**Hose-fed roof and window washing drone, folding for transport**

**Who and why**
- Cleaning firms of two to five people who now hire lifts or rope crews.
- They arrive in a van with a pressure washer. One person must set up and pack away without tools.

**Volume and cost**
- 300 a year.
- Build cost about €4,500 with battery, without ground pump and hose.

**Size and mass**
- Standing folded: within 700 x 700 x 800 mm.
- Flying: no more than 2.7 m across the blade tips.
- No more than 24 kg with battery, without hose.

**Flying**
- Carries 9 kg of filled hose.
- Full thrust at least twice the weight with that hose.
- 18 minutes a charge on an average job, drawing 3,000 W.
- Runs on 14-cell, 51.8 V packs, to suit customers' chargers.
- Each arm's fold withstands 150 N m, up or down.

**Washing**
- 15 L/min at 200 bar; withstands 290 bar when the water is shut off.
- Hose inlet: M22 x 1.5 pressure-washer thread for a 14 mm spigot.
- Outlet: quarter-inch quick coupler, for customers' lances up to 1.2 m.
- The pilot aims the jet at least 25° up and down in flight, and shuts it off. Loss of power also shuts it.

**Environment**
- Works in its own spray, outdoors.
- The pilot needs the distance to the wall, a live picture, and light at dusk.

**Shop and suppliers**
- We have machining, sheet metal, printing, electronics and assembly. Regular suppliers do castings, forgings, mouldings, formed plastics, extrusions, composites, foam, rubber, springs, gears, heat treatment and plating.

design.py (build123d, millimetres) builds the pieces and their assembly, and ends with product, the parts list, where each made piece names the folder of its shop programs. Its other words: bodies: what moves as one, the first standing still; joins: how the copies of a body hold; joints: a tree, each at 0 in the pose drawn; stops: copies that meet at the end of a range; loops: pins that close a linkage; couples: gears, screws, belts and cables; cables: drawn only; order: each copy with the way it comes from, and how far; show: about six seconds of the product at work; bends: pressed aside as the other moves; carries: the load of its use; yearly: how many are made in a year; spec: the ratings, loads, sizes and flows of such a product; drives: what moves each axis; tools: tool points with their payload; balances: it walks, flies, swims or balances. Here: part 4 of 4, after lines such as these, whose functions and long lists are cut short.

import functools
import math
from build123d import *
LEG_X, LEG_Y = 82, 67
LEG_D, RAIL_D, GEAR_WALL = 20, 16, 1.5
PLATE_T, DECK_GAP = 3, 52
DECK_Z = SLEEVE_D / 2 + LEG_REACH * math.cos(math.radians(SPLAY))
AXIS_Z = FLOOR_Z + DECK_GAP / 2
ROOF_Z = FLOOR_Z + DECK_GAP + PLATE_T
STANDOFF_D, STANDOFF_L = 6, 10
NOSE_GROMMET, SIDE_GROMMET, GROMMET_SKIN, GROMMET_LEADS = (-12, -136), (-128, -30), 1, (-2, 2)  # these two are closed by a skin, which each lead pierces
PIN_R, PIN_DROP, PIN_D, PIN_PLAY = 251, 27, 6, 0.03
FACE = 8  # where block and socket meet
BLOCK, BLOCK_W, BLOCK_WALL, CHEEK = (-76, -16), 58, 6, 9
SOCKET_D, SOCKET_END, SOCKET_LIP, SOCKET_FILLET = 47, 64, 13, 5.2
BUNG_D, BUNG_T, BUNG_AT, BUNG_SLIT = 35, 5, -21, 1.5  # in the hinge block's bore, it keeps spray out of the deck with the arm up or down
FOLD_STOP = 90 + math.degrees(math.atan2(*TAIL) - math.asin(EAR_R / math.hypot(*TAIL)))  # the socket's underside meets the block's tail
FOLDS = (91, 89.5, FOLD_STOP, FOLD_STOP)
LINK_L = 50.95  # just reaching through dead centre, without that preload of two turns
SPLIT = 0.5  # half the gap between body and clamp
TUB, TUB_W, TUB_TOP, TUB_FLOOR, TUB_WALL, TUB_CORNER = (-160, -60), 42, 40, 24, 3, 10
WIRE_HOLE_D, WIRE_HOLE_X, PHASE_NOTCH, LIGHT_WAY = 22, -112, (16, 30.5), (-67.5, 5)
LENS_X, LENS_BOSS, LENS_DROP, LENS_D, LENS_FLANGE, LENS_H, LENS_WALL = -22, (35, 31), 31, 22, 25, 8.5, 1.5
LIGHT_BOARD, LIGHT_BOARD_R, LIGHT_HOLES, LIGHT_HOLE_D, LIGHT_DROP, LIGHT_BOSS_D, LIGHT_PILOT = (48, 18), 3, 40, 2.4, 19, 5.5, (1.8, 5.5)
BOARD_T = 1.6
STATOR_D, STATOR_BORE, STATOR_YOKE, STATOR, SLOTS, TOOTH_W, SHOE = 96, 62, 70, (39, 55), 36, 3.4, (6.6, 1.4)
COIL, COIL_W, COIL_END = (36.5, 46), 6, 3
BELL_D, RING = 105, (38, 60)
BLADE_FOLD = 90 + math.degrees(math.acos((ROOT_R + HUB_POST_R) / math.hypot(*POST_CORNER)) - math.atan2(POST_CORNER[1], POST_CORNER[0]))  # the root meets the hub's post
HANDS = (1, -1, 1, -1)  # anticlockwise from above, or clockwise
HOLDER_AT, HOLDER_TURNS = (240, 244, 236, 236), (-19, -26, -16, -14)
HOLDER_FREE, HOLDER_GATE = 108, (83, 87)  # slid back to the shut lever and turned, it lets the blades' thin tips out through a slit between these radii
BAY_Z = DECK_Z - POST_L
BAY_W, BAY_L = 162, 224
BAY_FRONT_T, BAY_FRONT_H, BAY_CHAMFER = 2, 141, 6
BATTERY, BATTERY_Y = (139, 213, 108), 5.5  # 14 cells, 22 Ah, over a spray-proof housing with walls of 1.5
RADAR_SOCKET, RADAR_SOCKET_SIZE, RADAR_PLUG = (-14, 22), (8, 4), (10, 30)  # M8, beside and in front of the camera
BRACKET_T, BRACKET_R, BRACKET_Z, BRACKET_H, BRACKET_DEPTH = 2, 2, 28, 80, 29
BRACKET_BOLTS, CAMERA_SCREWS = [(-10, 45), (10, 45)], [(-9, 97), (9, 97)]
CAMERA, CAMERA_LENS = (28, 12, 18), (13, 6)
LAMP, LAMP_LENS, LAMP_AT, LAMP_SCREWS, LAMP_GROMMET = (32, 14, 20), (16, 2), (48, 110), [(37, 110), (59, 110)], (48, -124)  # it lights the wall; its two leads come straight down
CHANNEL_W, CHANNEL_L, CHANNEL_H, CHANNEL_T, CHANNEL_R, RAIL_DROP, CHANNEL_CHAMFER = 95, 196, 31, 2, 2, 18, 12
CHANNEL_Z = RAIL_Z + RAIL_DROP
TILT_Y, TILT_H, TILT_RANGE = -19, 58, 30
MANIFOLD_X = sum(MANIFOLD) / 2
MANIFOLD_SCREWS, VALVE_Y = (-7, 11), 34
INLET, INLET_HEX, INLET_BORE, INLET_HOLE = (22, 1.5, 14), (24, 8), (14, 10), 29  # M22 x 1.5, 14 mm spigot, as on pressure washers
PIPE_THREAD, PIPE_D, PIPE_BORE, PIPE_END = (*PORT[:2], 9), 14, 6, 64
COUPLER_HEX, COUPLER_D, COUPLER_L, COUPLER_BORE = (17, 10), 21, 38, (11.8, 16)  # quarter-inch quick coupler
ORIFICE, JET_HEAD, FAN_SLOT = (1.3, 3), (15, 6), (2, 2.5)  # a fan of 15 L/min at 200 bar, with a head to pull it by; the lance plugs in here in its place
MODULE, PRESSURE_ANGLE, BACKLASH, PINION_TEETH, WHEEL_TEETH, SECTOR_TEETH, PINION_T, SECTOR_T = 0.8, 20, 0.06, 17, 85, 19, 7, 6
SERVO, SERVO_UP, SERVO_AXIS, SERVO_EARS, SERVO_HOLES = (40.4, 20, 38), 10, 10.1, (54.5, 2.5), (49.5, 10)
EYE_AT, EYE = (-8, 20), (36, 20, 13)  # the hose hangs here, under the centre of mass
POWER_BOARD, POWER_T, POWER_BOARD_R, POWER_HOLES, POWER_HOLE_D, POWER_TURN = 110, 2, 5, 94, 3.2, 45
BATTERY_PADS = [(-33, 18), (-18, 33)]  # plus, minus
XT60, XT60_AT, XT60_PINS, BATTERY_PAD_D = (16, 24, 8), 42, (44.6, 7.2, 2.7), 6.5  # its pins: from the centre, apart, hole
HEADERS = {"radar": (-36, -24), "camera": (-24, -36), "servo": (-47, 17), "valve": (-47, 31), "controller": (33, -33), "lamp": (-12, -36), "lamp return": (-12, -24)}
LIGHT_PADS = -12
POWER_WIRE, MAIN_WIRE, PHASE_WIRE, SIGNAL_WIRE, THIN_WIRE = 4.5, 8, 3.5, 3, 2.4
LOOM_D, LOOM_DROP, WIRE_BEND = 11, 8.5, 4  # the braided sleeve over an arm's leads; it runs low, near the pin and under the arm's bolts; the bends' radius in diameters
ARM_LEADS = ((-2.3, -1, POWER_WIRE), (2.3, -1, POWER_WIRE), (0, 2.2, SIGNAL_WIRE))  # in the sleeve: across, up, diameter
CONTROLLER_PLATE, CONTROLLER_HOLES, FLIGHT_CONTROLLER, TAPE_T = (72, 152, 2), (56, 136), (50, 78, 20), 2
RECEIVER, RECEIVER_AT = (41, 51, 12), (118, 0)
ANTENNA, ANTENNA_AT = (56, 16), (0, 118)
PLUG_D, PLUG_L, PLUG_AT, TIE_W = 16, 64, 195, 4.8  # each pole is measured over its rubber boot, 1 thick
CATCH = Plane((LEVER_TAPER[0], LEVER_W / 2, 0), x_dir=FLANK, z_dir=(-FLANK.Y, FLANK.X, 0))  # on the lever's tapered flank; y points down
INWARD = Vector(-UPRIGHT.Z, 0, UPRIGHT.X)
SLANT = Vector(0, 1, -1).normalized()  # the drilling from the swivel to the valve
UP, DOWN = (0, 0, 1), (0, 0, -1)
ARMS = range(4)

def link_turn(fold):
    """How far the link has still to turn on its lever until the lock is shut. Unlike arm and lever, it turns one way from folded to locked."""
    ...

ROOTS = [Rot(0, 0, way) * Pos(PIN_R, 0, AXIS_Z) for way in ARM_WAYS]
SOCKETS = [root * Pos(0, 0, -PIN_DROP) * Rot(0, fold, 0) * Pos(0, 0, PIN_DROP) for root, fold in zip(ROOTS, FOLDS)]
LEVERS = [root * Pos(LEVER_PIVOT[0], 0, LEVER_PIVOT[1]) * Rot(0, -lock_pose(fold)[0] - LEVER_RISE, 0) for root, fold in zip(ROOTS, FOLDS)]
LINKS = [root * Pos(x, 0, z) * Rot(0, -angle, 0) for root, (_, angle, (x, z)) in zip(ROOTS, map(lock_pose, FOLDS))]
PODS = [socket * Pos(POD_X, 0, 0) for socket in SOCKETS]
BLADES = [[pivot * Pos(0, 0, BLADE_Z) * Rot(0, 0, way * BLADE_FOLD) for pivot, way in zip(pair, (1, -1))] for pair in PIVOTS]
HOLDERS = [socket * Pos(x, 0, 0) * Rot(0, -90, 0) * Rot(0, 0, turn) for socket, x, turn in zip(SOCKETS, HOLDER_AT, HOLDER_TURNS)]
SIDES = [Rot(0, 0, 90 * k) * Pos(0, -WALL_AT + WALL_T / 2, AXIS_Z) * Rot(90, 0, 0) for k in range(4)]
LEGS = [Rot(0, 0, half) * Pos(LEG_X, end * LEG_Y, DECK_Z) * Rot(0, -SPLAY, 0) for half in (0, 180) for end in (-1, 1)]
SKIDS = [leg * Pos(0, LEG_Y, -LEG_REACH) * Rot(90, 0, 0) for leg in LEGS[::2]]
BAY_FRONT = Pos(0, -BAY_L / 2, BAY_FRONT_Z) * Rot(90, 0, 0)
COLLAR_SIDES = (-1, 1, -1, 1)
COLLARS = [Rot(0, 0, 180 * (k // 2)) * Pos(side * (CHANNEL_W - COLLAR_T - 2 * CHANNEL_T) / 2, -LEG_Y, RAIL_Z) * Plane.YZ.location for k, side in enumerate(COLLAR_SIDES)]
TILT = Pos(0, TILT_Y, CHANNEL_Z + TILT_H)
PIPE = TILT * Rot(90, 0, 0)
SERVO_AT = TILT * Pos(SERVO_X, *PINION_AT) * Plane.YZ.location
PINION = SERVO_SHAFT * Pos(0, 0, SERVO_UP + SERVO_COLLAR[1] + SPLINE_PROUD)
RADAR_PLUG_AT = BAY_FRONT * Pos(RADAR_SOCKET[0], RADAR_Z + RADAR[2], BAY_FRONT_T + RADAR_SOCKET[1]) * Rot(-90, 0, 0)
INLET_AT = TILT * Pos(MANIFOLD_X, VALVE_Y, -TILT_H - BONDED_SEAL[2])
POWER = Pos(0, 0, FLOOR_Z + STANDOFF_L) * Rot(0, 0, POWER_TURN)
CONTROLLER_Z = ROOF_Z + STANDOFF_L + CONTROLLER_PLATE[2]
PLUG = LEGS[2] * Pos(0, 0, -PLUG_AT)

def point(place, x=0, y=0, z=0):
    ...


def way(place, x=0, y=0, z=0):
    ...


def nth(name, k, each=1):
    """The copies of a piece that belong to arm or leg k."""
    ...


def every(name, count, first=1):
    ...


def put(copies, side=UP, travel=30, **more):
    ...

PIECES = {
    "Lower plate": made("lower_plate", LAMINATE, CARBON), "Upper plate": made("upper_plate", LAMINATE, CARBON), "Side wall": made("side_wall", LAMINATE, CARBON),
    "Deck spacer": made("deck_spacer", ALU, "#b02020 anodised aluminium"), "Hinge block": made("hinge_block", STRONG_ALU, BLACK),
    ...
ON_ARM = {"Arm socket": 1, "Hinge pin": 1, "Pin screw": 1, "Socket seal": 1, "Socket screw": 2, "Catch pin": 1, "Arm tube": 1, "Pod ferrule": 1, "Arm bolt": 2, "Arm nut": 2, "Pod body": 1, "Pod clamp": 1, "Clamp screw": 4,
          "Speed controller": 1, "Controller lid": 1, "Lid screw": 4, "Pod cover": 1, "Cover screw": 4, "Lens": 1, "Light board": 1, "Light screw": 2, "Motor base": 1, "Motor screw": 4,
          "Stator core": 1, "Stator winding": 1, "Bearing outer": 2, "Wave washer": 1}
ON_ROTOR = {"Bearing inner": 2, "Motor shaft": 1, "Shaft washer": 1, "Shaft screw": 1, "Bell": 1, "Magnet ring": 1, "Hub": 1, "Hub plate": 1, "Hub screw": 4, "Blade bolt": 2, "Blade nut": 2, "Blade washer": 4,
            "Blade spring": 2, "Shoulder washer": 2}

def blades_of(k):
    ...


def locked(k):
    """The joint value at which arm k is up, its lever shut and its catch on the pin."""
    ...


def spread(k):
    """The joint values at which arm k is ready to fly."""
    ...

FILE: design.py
BODIES = {"frame": [], "servo shaft": ["Servo output-1", "Tilt pinion-1", "Pinion screw-1"],
          "nozzle": ["Spindle-1", *every("Swivel seal", 2), *every("Back-up ring", 2), "Spindle washer-1", "Spindle screw-1", "Spray pipe-1", "Quick coupler-1", "Jet nozzle-1",
                     "Tilt sector-1", "Sector dowel-1", *every("Sector screw", 2)]}
JOINTS = [{"name": "nozzle tilt", "type": "hinge", "on": "frame", "moves": "nozzle", "at": point(TILT), "axis": [-1, 0, 0], "range": [-TILT_RANGE, TILT_RANGE]},
          {"name": "servo shaft", "type": "hinge", "on": "frame", "moves": "servo shaft", "at": point(PINION), "axis": [-1, 0, 0]}]
COUPLES = [{"follows": "servo shaft", "drive": "nozzle tilt", "ratio": -WHEEL_TEETH / PINION_TEETH, "between": ["Tilt pinion-1", "Tilt sector-1"]}]
DRIVES = [{"joint": "nozzle tilt", "by": ["Servo case-1", "Servo output-1"], "rated": 7, "peak": 21, "speed": 90}]
JOINS = [*([grommet, "Lower plate-1", "snap"] for grommet in every("Grommet", 2) + every("Lead grommet", 3)), ["Canopy seal-1", "Upper plate-1", "glue"],
         *([wall, plate, "glue"] for wall in every("Side wall", 4) for plate in ("Lower plate-1", "Upper plate-1")), *([pad, "Bay front-1", "glue"] for pad in every("Battery pad", 2)),
         ["Damping tape-1", "Controller plate-1", "glue"], ["Flight controller-1", "Damping tape-1", "glue"], ["Receiver-1", "Upper plate-1", "glue"], ["Satellite antenna-1", "Upper plate-1", "glue"],
         *([strap, other, "tie"] for strap in every("Battery strap", 2) + ["Long strap-1"] for other in ("Battery-1", "Bay floor-1")), ["Cable tie-1", "Battery plug-1", "tie"], ["Cable tie-1", "Leg-3", "tie"],
         *([bush, "Manifold-1", "press"] for bush in every("Swivel bush", 2)), ["Sector dowel-1", "Spindle-1", "press"]]
JOINS += [["Manifold plug-1", "Manifold-1", "glue"], ["Spindle screw-1", "Spindle-1", "glue"], ["Spray pipe-1", "Spindle-1", "glue"], ["Spray pipe-1", "Quick coupler-1", "glue"]]
LOOPS, STOPS, BENDS = [], [], []
for k in ARMS:
    n, lift, shut, hanging = k + 1, way(ROOTS[k], y=-1), -link_turn(FOLDS[k]), link_turn(FOLD_STOP) - link_turn(FOLDS[k])
    BODIES |= {f"arm {n}": [c for name, each in ON_ARM.items() for c in nth(name, k, each)],
               f"lever {n}": [f"Lock lever-{n}", f"Lever pin-{n}", f"Link pin-{n}", f"Lock catch-{n}", *nth("Catch screw", k, 2)],
               f"link {n}": [f"Lock link-{n}", f"Link eye-{n}", f"Link sleeve-{n}", f"Link nut-{n}"],
               f"rotor {n}": [c for name, each in ON_ROTOR.items() for c in nth(name, k, each)], f"holder {n}": [f"Blade holder-{n}"]}
    JOINTS += [
        # Arm, lever and link have one freedom between them. Its travel is given on the link, from the arm on its tail to the lever shut past dead centre.
        # The ears' pinch on the bushes, 2 N m, only keeps the hanging arm from swinging. It is raised and lowered by hand, and in flight the toggle and its catch hold it.
        {"name": f"fold {n}", "type": "hinge", "on": "frame", "moves": f"arm {n}", "at": point(ROOTS[k], z=-PIN_DROP), "axis": lift},
        {"name": f"lock lever {n}", "type": "hinge", "on": "frame", "moves": f"lever {n}", "at": point(LEVERS[k]), "axis": lift},
        {"name": f"lock link {n}", "type": "hinge", "on": f"lever {n}", "moves": f"link {n}", "at": point(LINKS[k]), "axis": lift, "range": [shut, hanging],
         "holds_by": [f"Hinge bush-{2 * n}", f"Arm socket-{n}"]},
        {"name": f"holder {n}", "type": "turn-slide", "on": f"arm {n}", "moves": f"holder {n}", "at": point(HOLDERS[k]), "axis": way(HOLDERS[k], z=1), "loose": True,
         "range": {"slide": [0, HOLDER_AT[k] - HOLDER_FREE], "turn": [0, 90 - HOLDER_TURNS[k]]}, "after": {f"holder {n}.slide": HOLDER_AT[k] - HOLDER_FREE},
         "holds_by": [f"Blade holder-{n}", f"Arm tube-{n}"]},
        {"name": f"rotor {n}", "type": "hinge", "on": f"arm {n}", "moves": f"rotor {n}", "at": point(PODS[k], z=STATOR[0]), "axis": way(PODS[k], z=HANDS[k]), "after": spread(k)}]
    LOOPS += [{"between": [f"link {n}", f"arm {n}"], "at": point(LINKS[k], LINK_L), "axis": lift}]
    STOPS += [{"joint": f"lock link {n}", "at": hanging, "between": [f"Arm socket-{n}", f"Hinge block-{n}"]}, {"joint": f"lock link {n}", "at": shut, "between": [f"Lock lever-{n}", f"Arm socket-{n}"]}]
    BENDS += [[f"Lock catch-{n}", f"Catch pin-{n}"]]
    DRIVES += [{"joint": f"rotor {n}", "by": [f"Stator core-{n}", f"Magnet ring-{n}"], "rated": 3, "peak": 7, "speed": 4200 * 6}]
    for i, (letter, blade) in enumerate(zip("ab", blades_of(k))):
        BODIES[f"blade {n}{letter}"] = [blade, nth("Blade bush", k, 2)[i]]
        JOINS += [[nth("Blade bush", k, 2)[i], blade, "press"]]
        JOINTS += [{"name": f"blade {n}{letter}", "type": "hinge", "on": f"rotor {n}", "moves": f"blade {n}{letter}", "at": point(BLADES[k][i]), "axis": way(PODS[k], z=2 * i - 1),
                    "range": [0, 2 * BLADE_FOLD], "after": locked(k), "holds_by": [nth("Blade washer", k, 4)[2 * i], blade]}]
        STOPS += [{"joint": f"blade {n}{letter}", "at": end, "between": [blade, f"Hub-{n}"]} for end in (0, 2 * BLADE_FOLD)]
    JOINS += [*([bush, f"Hinge block-{n}", "press"] for bush in nth("Hinge bush", k, 2)), [f"Lever pin-{n}", f"Lock lever-{n}", "press"],
              [f"Link pin-{n}", f"Lock lever-{n}", "press"], [f"Catch pin-{n}", f"Arm socket-{n}", "press"], [f"Pod ferrule-{n}", f"Pod body-{n}", "glue"], [f"Socket seal-{n}", f"Arm socket-{n}", "glue"],
              [f"Arm tube-{n}", f"Arm socket-{n}", "clamp"], [f"Arm tube-{n}", f"Pod clamp-{n}", "clamp"], [f"Speed controller-{n}", f"Pod body-{n}", "glue"],
              [f"Lens-{n}", f"Pod cover-{n}", "glue"], [f"Stator core-{n}", f"Motor base-{n}", "glue"], [f"Bearing outer-{2 * n - 1}", f"Motor base-{n}", "glue"],
              [f"Motor shaft-{n}", f"Bell-{n}", "press"], [f"Shaft screw-{n}", f"Motor shaft-{n}", "glue"], [f"Magnet ring-{n}", f"Bell-{n}", "glue"], [f"Motor plug-{n}", "Power board-1", "solder"],
              [f"Skid sleeve-{n}", f"Skid-{k // 2 + 1}", "press"], [f"Rail collar-{n}", f"Rail-{k // 2 + 1}", "clamp"], [f"Tube bung-{n}", f"Hinge block-{n}", "press"], [f"Pin screw-{n}", f"Hinge pin-{n}", "glue"],
              *([screw, f"Bell-{n}", "glue"] for screw in nth("Hub screw", k, 4)), *([screw, f"Motor base-{n}", "glue"] for screw in nth("Motor screw", k, 4))]


def arm_steps(k):
    """Arm k is built aside and pinned to its block while the deck is still open; the lock follows.
    The finished pod is lowered onto the tube, its leads and their plugs going ahead through the ferrule; they are plugged in on the open deck, and the bung is slipped over them."""
    n, pod = k + 1, PODS[k]
    up, down, out, back, left, right = (way(pod, *v) for v in (UP, DOWN, (1, 0, 0), (-1, 0, 0), (0, 1, 0), (0, -1, 0)))
    near, far = (left, right)[::HANDS[k]]
    washers, flank = nth("Blade washer", k, 4), way(LEVERS[k], *CATCH.z_dir)
    return [
        {"group": f"bell {n}", "steps": [put(f"Bell-{n}"), put(f"Motor shaft-{n}", up, 50), put(f"Magnet ring-{n}", down)]},
        {"group": f"cover {n}", "steps": [put(f"Pod cover-{n}"), put(f"Lens-{n}", up, 40), put(f"Light board-{n}", up), put(nth("Light screw", k, 2), up)]},
        {"group": f"pod {n}", "steps": [
            put(f"Motor base-{n}"), put([f"Bearing outer-{2 * n - 1}", f"Bearing inner-{2 * n - 1}"], down), put(f"Wave washer-{n}", up), put([f"Bearing outer-{2 * n}", f"Bearing inner-{2 * n}"], up),
            put([f"Stator core-{n}", f"Stator winding-{n}"], up), put(f"@bell {n}", up, 40), put(f"Shaft washer-{n}", down), put(f"Shaft screw-{n}", down),
            put(f"Pod body-{n}", down, 50), put(nth("Motor screw", k, 4), down, 40), put(f"Pod ferrule-{n}", up),
            put(f"Speed controller-{n}", up), put(f"Controller lid-{n}", up), put(nth("Lid screw", k, 4), up),
            put(f"@cover {n}", down), put(nth("Cover screw", k, 4), down)]},
        *({"group": blade, "steps": [put(blade), put(bush, up)]} for blade, bush in zip(blades_of(k), nth("Blade bush", k, 2))),
        {"group": f"propeller {n}", "steps": [
            put(f"Hub-{n}"), put(nth("Blade spring", k, 2), up), put(washers[::2], up), *(put(f"@{blade}", up) for blade in blades_of(k)[::-HANDS[k]]), put(washers[1::2], up), put(f"Hub plate-{n}", up),
            put(nth("Blade bolt", k, 2), up, 45), put(nth("Shoulder washer", k, 2), down), put(nth("Blade nut", k, 2), down)]},
        {"group": f"link {n}", "steps": [put(f"Link eye-{n}"), *(put(f"{name}-{n}", way(LINKS[k], 1), 15) for name in ("Link nut", "Link sleeve", "Lock link"))]},
        {"group": f"lever {n}", "steps": [put(f"Lock lever-{n}"), put(f"Lock catch-{n}", flank), put(nth("Catch screw", k, 2), flank)]},
        {"group": f"arm {n}", "steps": [
            put(f"Arm socket-{n}"), put(f"Socket seal-{n}", back), put(f"Arm tube-{n}", out, 60), put(nth("Arm bolt", k, 2), near, 60), put(nth("Arm nut", k, 2), far), put(nth("Socket screw", k, 2), left),
            put(f"Blade holder-{n}", out, 230), put(f"@pod {n}", up, 70), put(f"Pod clamp-{n}", down), put(nth("Clamp screw", k, 4), down),
            {"put": [f"@propeller {n}"], "path": [way(pod, z=12), way(pod, 200)]}, put(nth("Hub screw", k, 4), up, 40)]},
        put(f"@arm {n}", way(ROOTS[k], 1), 60), put(f"Hinge pin-{n}", left, 40), put(f"Pin screw-{n}", right),
        put(f"Tube bung-{n}", way(ROOTS[k], -1), 60),
        put(f"@link {n}", way(ROOTS[k], 1)), put(f"Catch pin-{n}", left), put(f"@lever {n}", UP), put(f"Lever pin-{n}", left), put(f"Link pin-{n}", left)]


def gear_bolt_steps(k, i, axis=(0, 1, 0)):
    return [put(nth("Gear bolt", k, 5)[i], way(LEGS[k], *axis), 35), put(nth("Gear nut", k, 5)[i], way(LEGS[k], *(-v for v in axis)), 10)]


LEFT, RIGHT, FRONT, BACK = (-1, 0, 0), (1, 0, 0), (0, -1, 0), (0, 1, 0)
ORDER = [
    put("Spray channel-1"),
    put(every("Rail collar", 4), DOWN, 40), put(every("Rail", 2), RIGHT, 250),
    *(put(nth("Collar screw", k, 2), way(COLLARS[k], z=COLLAR_SIDES[k])) for k in ARMS), put(every("Collar clamp screw", 4), DOWN),
    put("Hose eye-1", DOWN), put("Eye washer-1"), put("Eye nut-1"),
    {"group": "spindle", "steps": [put("Spindle-1"), put(every("Back-up ring", 2), RIGHT, in_place="opened"), put(every("Swivel seal", 2), RIGHT, in_place="opened"),
                                   put("Sector dowel-1", LEFT), put("Tilt sector-1", LEFT), put(every("Sector screw", 2), LEFT)]},
    {"group": "valve", "steps": [put("Water valve-1"), put("Valve mouth seal-1", DOWN, 45), put("Valve back-up ring-1", DOWN, in_place="opened"), put("Valve seal-1", DOWN, in_place="opened")]},
    {"group": "swivel", "steps": [put("Manifold-1"), put("Manifold plug-1", -SLANT), put("Swivel bush-1", LEFT), put("Swivel bush-2", RIGHT), put("@valve", UP, 45),
                                  put("@spindle", LEFT, 40), put("Spindle washer-1", RIGHT), put("Spindle screw-1", RIGHT),
                                  put("Spray pipe-1", FRONT), put(["Quick coupler-1", "Jet nozzle-1"], FRONT)]},
    put("@swivel"), put(every("Channel screw", 2), DOWN), put("Inlet seal-1", DOWN), put("Inlet nipple-1", DOWN),
    {"group": "servo", "steps": [put(["Servo case-1", "Servo output-1"]), put(every("Servo post", 2), LEFT), put(every("Servo screw", 4), RIGHT), put("Tilt pinion-1", RIGHT), put("Pinion screw-1", RIGHT)]},
    put("@servo", LEFT), put(every("Channel screw", 2, 3), DOWN),
    *(step for k in ARMS for step in (
        put(f"Rail tee-{k + 1}", way(LEGS[k], *-INWARD)), *gear_bolt_steps(k, 3), put(f"Leg-{k + 1}", way(LEGS[k], z=1), 300), *gear_bolt_steps(k, 1),
        put(f"Leg socket-{k + 1}", way(LEGS[k], z=1), 45), *gear_bolt_steps(k, 0), put(f"Skid tee-{k + 1}", way(LEGS[k], z=-1), 35), *gear_bolt_steps(k, 2))),
    put(every("Skid", 2), FRONT, 400), *(step for k in ARMS for step in gear_bolt_steps(k, 4, (1, 0, 0))),
    *(put(f"Skid sleeve-{k + 1}", way(SKIDS[k // 2], z=1 - 2 * (k % 2)), 110) for k in ARMS),
    {"group": "deck", "steps": [
        put("Lower plate-1"), put(every("Grommet", 2) + every("Lead grommet", 3), UP, 10), put(every("Hinge block", 4)), put(every("Block screw", 16), DOWN),
        *(put(bush, way(ROOTS[k], y=side), 12) for k in ARMS for bush, side in zip(nth("Hinge bush", k, 2), (1, -1))),
        put(every("Deck spacer", 8)), put(every("Spacer screw", 8), DOWN), put(every("Standoff", 4)), put(every("Standoff screw", 4), DOWN)]},
    put("@deck"), put(every("Gear screw", 16)),
    {"group": "power", "steps": [put("Power board-1"), put(every("Motor plug", 4))]}, put("@power"), put(every("Board screw", 4)),
    {"group": "bay front", "steps": [put("Bay front-1"), put("Radar bracket-1", FRONT), put(every("Bracket bolt", 2), BACK), put(every("Bracket nut", 2), FRONT), put("Camera-1", FRONT),
                                     put(every("Camera screw", 2), BACK), put("Wall lamp-1", FRONT), put(every("Lamp screw", 2), BACK), put("Wall radar-1", FRONT), put(every("Radar screw", 2), LEFT), put(every("Radar screw", 2, 3), RIGHT),
                                     put("Radar plug-1", UP, 10), put(every("Battery pad", 2), BACK)]},
    put(every("Bay post", 4), DOWN), put(every("Post screw", 4)), put("Bay floor-1", BACK, 240), put(every("Post screw", 4, 5), DOWN), put("@bay front", FRONT), put(every("Front screw", 4), FRONT),
    *(step for k in ARMS for step in (
        {"group": f"wall {k + 1}", "steps": [put(f"Side wall-{k + 1}"), put(f"Canopy boss-{k + 1}", way(SIDES[k], z=1)), put(f"Boss screw-{k + 1}", way(SIDES[k], z=-1))]}, put(f"@wall {k + 1}", UP, 60))),
    *(step for k in ARMS for step in arm_steps(k)),
    {"group": "roof", "steps": [put("Upper plate-1"), put(every("Standoff", 4, 5)), put(every("Standoff screw", 4, 5), DOWN)]},
    put("@roof"), put(every("Block screw", 16, 17)), put(every("Spacer screw", 8, 9)),
    put("Controller plate-1"), put(every("Board screw", 4, 5)), put("Damping tape-1"), put("Flight controller-1"), put(["Receiver-1", "Satellite antenna-1", "Canopy seal-1"]),
    put("Canopy-1", UP, 130), *(put(f"Canopy screw-{k + 1}", way(SIDES[k], z=1)) for k in ARMS),
    put("Battery-1", BACK, 230), put(every("Battery strap", 2), in_place="tied"), put("Long strap-1", in_place="tied"), put("Battery plug-1", FRONT), put("Cable tie-1", in_place="tied"),
]


def run(body, d, *corners):
    """A cable's way over straights between corners, with each corner rounded."""
    corners = [Vector(*p) for p in corners]
    ways = [(b - a).normalized() for a, b in zip(corners, corners[1:])]
    room = [(b - a).length * (0.9 if i in (0, len(ways) - 1) else 0.47) for i, (a, b) in enumerate(zip(corners, corners[1:]))]
    marks = [(corners[0], ways[0])]
    for i, corner in enumerate(corners[1:-1]):
        lead = min(max(WIRE_BEND * d * math.tan(math.radians(ways[i].get_angle(ways[i + 1]) / 2)), 2 * d), room[i], room[i + 1])
        marks += [(corner - ways[i] * lead, ways[i]), (corner + ways[i + 1] * lead, ways[i + 1])]
    return [[body, [round(v, 2) for v in p], [round(v, 4) for v in w]] for p, w in marks + [(corners[-1], ways[-1])]]


def cable(d, *corners, body="frame", finish="black rubber", then=()):
    return {"d": d, "finish": finish, "through": run(body, d, *corners) + list(then)}


def above(p, z):
    return p[0], p[1], z


def arm_cables(k):
    """Two power leads and the signal lead cross the hinge in a braided sleeve, which the bung grips and which slides in the arm; the phase leads and the light's lead start at the speed controller."""
    root, socket, pod, arm = ROOTS[k], SOCKETS[k], PODS[k], f"arm {k + 1}"
    plug_x, plug_z = XT60_AT + XT60[1] - PIN_R, STANDOFF_L + POWER_T + XT60[2] / 2 - DECK_GAP / 2
    port_x, port_y = (math.copysign(v, c) for v, c in zip((PORT_X, 28), point(root)))
    hatch = (math.copysign(56, port_x), port_y, PORT_Z)
    cables = [cable(LOOM_D, point(root, BUNG_AT - 10, 0, -LOOM_DROP), point(root, 0, 0, -LOOM_DROP), finish="black fabric",
                    then=run(arm, LOOM_D, point(socket, FACE, 0, -LOOM_DROP), point(socket, 2 * SOCKET_END, 0, -LOOM_DROP)))]
    for y, up, d in ARM_LEADS:
        z, pin = up - LOOM_DROP, math.copysign(XT60_PINS[1] / 2, y)
        start = ([point(root, plug_x, pin, plug_z), point(root, plug_x + 60, pin, plug_z), point(root, BLOCK[0] - 10, y, z)] if y else
                 [(port_x, port_y, PORT_Z), hatch, above(hatch, AXIS_Z + z + 4), point(root, plug_x + 45, 0, z + 4), point(root, BLOCK[0] - 10, 0, z)])
        tube = run(arm, d, point(socket, FACE, y, z), point(pod, WIRE_HOLE_X + 3 - up, y, z), point(pod, WIRE_HOLE_X + 3 - up, y, TUB_FLOOR))
        cables.append(cable(d, *start, point(root, 0, y, z), then=tube))
    for y in (-5, 0, 5):
        cables.append(cable(PHASE_WIRE, point(pod, TUB[1], y, 33.2), point(pod, -BELL_D / 2, y, 33.2), point(pod, -sum(COIL) / 2, y, STATOR[0] - COIL_END - PHASE_WIRE / 2), body=arm))
    pad = point(pod, LENS_X + LIGHT_PADS, 0, SPLIT - LIGHT_DROP + BOARD_T)
    return cables + [cable(THIN_WIRE, point(pod, LIGHT_WAY[0], 0, TUB_FLOOR), point(pod, LIGHT_WAY[0]), point(pod, LENS_X + LIGHT_PADS), pad, body=arm)]


def battery_cables(pole, side, finish):
    """From the battery's top to the plug on the leg, and from there under the deck and up to the power board. The pack's leads lie behind the aircraft's, so that it slides out freely."""
    x, y, low, under, over = side * PLUG_D / 2, (LEG_D + PLUG_D) / 2, -PLUG_L / 2 - 34, DECK_Z - 25, DECK_Z - 7
    pad, cell = point(POWER, *BATTERY_PADS[pole], POWER_T), (12 - BATTERY[0] / 2, 32 - side * 5, BAY_Z + BATTERY[2])
    return [cable(MAIN_WIRE, cell, above(cell, over), (-LEG_X - 30 - x, cell[1], over), point(PLUG, x, LEG_Y + 10 + side * 5, low), point(PLUG, x, y, low), point(PLUG, x, y, -PLUG_L / 2)),
            cable(MAIN_WIRE, point(PLUG, x, y, PLUG_L / 2), point(PLUG, x, y, PLUG_L / 2 + 50), (-LEG_X - 14 - x, pad[1], under), above(pad, under), pad, finish=finish)]


def through_floor(header, grommet, aside, *corners, d=SIGNAL_WIRE, then=()):
    """From a header on the power board, down through a grommet."""
    top, hole, high = point(POWER, *HEADERS[header], POWER_T), Vector(*grommet) + Vector(*aside), AXIS_Z + 14
    return cable(d, top, above(top, high), (hole.X, hole.Y, high), (hole.X, hole.Y, DECK_Z - 14), *corners, then=then)


def spray_lead(header, aside, *corners):
    """Down between the left legs, in a free loop to the channel, and up to its unit."""
    loop = [Vector(x, TILT_Y + aside, z) for x, z in SAG]
    marks = [["frame", list(p), [round(v, 4) for v in (b - a).normalized()]] for a, p, b in zip(loop, loop[1:], loop[2:])]
    rise = run("frame", SIGNAL_WIRE, loop[-1], above(tuple(loop[-1]), corners[0][2]), *corners)
    return through_floor(header, SIDE_GROMMET, (0, aside), loop[0], then=marks + rise)


PORT_Z, PORT_X = CONTROLLER_Z + TAPE_T + FLIGHT_CONTROLLER[2] / 2, FLIGHT_CONTROLLER[0] / 2 - 2
HARNESS = point(POWER, *HEADERS["controller"], POWER_T)
SAG = [(-168, 430), (-166, 375), (-148, 330), (-125, 303), (-99, 294), (-84, 304), (-78, 314)]

# Supply rails
#   51.8 V, battery 14S 22 Ah (58.8 V full, 550 A): 81 A in the hover with a full hose, 115 A rated, 250 A at full thrust, 320 A with all four motors at their peak.
#     16 mm2 silicone leads (200 C; 2 K a second at 320 A) and the 250 A plug, 500 A peak, which is the main switch, to the power board, where suppressors take over from 67 V;
#     from there an XT60 and two 12 AWG leads to each speed controller (28 A rated, 80 A peak), and three 14 AWG phase leads on to its stator.
#   12 V 4 A, step-down converter for 75 V on the power board: water valve (1 A) and wall lamp (0.4 A), both switched by MOSFETs, wall radar and camera, each by its own lead, the lamp by two single cores.
#   8.4 V 6 A, converter for 75 V: nozzle servo (4.3 A stalled) by its lead.
#   5 V 2 A, converter fed by the 8.4 V: first input of the flight controller by the harness, and from there receiver and satellite antenna.
#   5 V 2 A, converter fed by the 12 V: second input of the flight controller, which takes over if the first fails.
#   12 V 0.2 A, from each speed controller: the light board of its pod.
# Signals
#   Each speed controller takes its throttle from the flight controller and finds the rotor's angle from the phases: no encoder, no brake.
#   It reports its current on the same lead, and the flight controller holds the sum under 250 A after ten seconds.
#   The harness carries the servo's pulse, the valve's and the lamp's gates, the radar's CAN pair, the video and the battery's voltage.
#   The stop switch is on the pilot's transmitter: the receiver hands it to the flight controller, which cuts all four throttles and shuts the valve.
# Water: the ground pump's unloader is the relief. Shutting the valve adds up to 90 bar to the 200, which valve, seals and manifold bear.
CABLES = [
    *(c for k in ARMS for c in arm_cables(k)), *battery_cables(0, 1, "red rubber"), *battery_cables(1, -1, "black rubber"),
    through_floor("radar", NOSE_GROMMET, (GROMMET_LEADS[0], 0), point(RADAR_PLUG_AT, z=RADAR_PLUG[1])),
    through_floor("camera", NOSE_GROMMET, (GROMMET_LEADS[1], 0), point(BAY_FRONT, 6, CAMERA_SCREWS[0][1] + CAMERA[2] / 2, BAY_FRONT_T + BRACKET_T + CAMERA[1] - 3)),
    *(through_floor(header, LAMP_GROMMET, (x, 0), point(BAY_FRONT, LAMP_AT[0] + x, LAMP_AT[1] + LAMP[2] / 2, -LAMP_GROMMET[1] - BAY_L / 2))
      for header, x in zip(("lamp return", "lamp"), GROMMET_LEADS)),
    spray_lead("servo", GROMMET_LEADS[0], point(SERVO_AT, 0, 6, SERVO_UP - SERVO[2])),
    spray_lead("valve", GROMMET_LEADS[1], point(TILT, -25, VALVE_Y, 30), point(TILT, MANIFOLD_X - 15, VALVE_Y, 30)),
    cable(POWER_WIRE, HARNESS, above(HARNESS, PORT_Z), (PORT_X, 0, PORT_Z)),
    cable(SIGNAL_WIRE, (PORT_X, 14, PORT_Z), (45, 14, PORT_Z), (75, 8, ROOF_Z + RECEIVER[2] / 2), (RECEIVER_AT[0] - RECEIVER[0] / 2 + 2, 8, ROOF_Z + RECEIVER[2] / 2)),
    cable(SIGNAL_WIRE, (-PORT_X, 14, PORT_Z), (-68, 14, PORT_Z), (-68, ANTENNA_AT[1], ROOF_Z + 5), (-ANTENNA[0] / 2, ANTENNA_AT[1], ROOF_Z + 5)),
]

product = {
    "name": "Folding roof and window washing drone",
    "yearly": 300,
    "pieces": PIECES, "bodies": BODIES, "joins": JOINS, "joints": JOINTS, "loops": LOOPS, "stops": STOPS, "couples": COUPLES, "bends": BENDS, "drives": DRIVES, "cables": CABLES, "order": ORDER,
    "tools": [{"on": "Hose eye-1", "at": [*EYE_AT, CHANNEL_Z - CHANNEL_T - EYE[0]], "payload_kg": 9}],
    "carries": [{"on": ["Hose eye-1"], "newtons": 90}],
    "balances": True,
    "show": [{"move": {joint: value for k in ARMS for joint, value in locked(k).items()}, "seconds": 1.6},
             {"move": {f"holder {k + 1}.slide": HOLDER_AT[k] - HOLDER_FREE for k in ARMS}, "seconds": 0.5},
             {"move": {f"holder {k + 1}.turn": 90 - HOLDER_TURNS[k] for k in ARMS}, "seconds": 0.4},
             {"move": {joint: value for k in ARMS for joint, value in spread(k).items()}, "seconds": 1},
             {"light": True, "seconds": 0.2},
             {"move": {**{f"rotor {k + 1}": 720 for k in ARMS}, "nozzle tilt": -TILT_RANGE}, "seconds": 1, "steady": True},
             {"move": {**{f"rotor {k + 1}": 2160 for k in ARMS}, "nozzle tilt": TILT_RANGE}, "seconds": 2, "steady": True}],
    "spec": {"grams": 23000,
             "volts": 51.8, "watts": 3000, "run_hours": 0.3,
             "loads": [{"joint": "fold 1", "newton_metres": 150}, {"in": "Manifold-1", "bar": 290}],
             "mates": [["Inlet nipple-1", "M22x1.5"]],
             "flows": [{"of": "water", "bar": 200, "in": point(INLET_AT, z=2 - INLET_HEX[1] - INLET[2]), "out": point(PIPE, z=PIPE_END + COUPLER_L - 3 * ORIFICE[1]), "bore": 4}]},
}
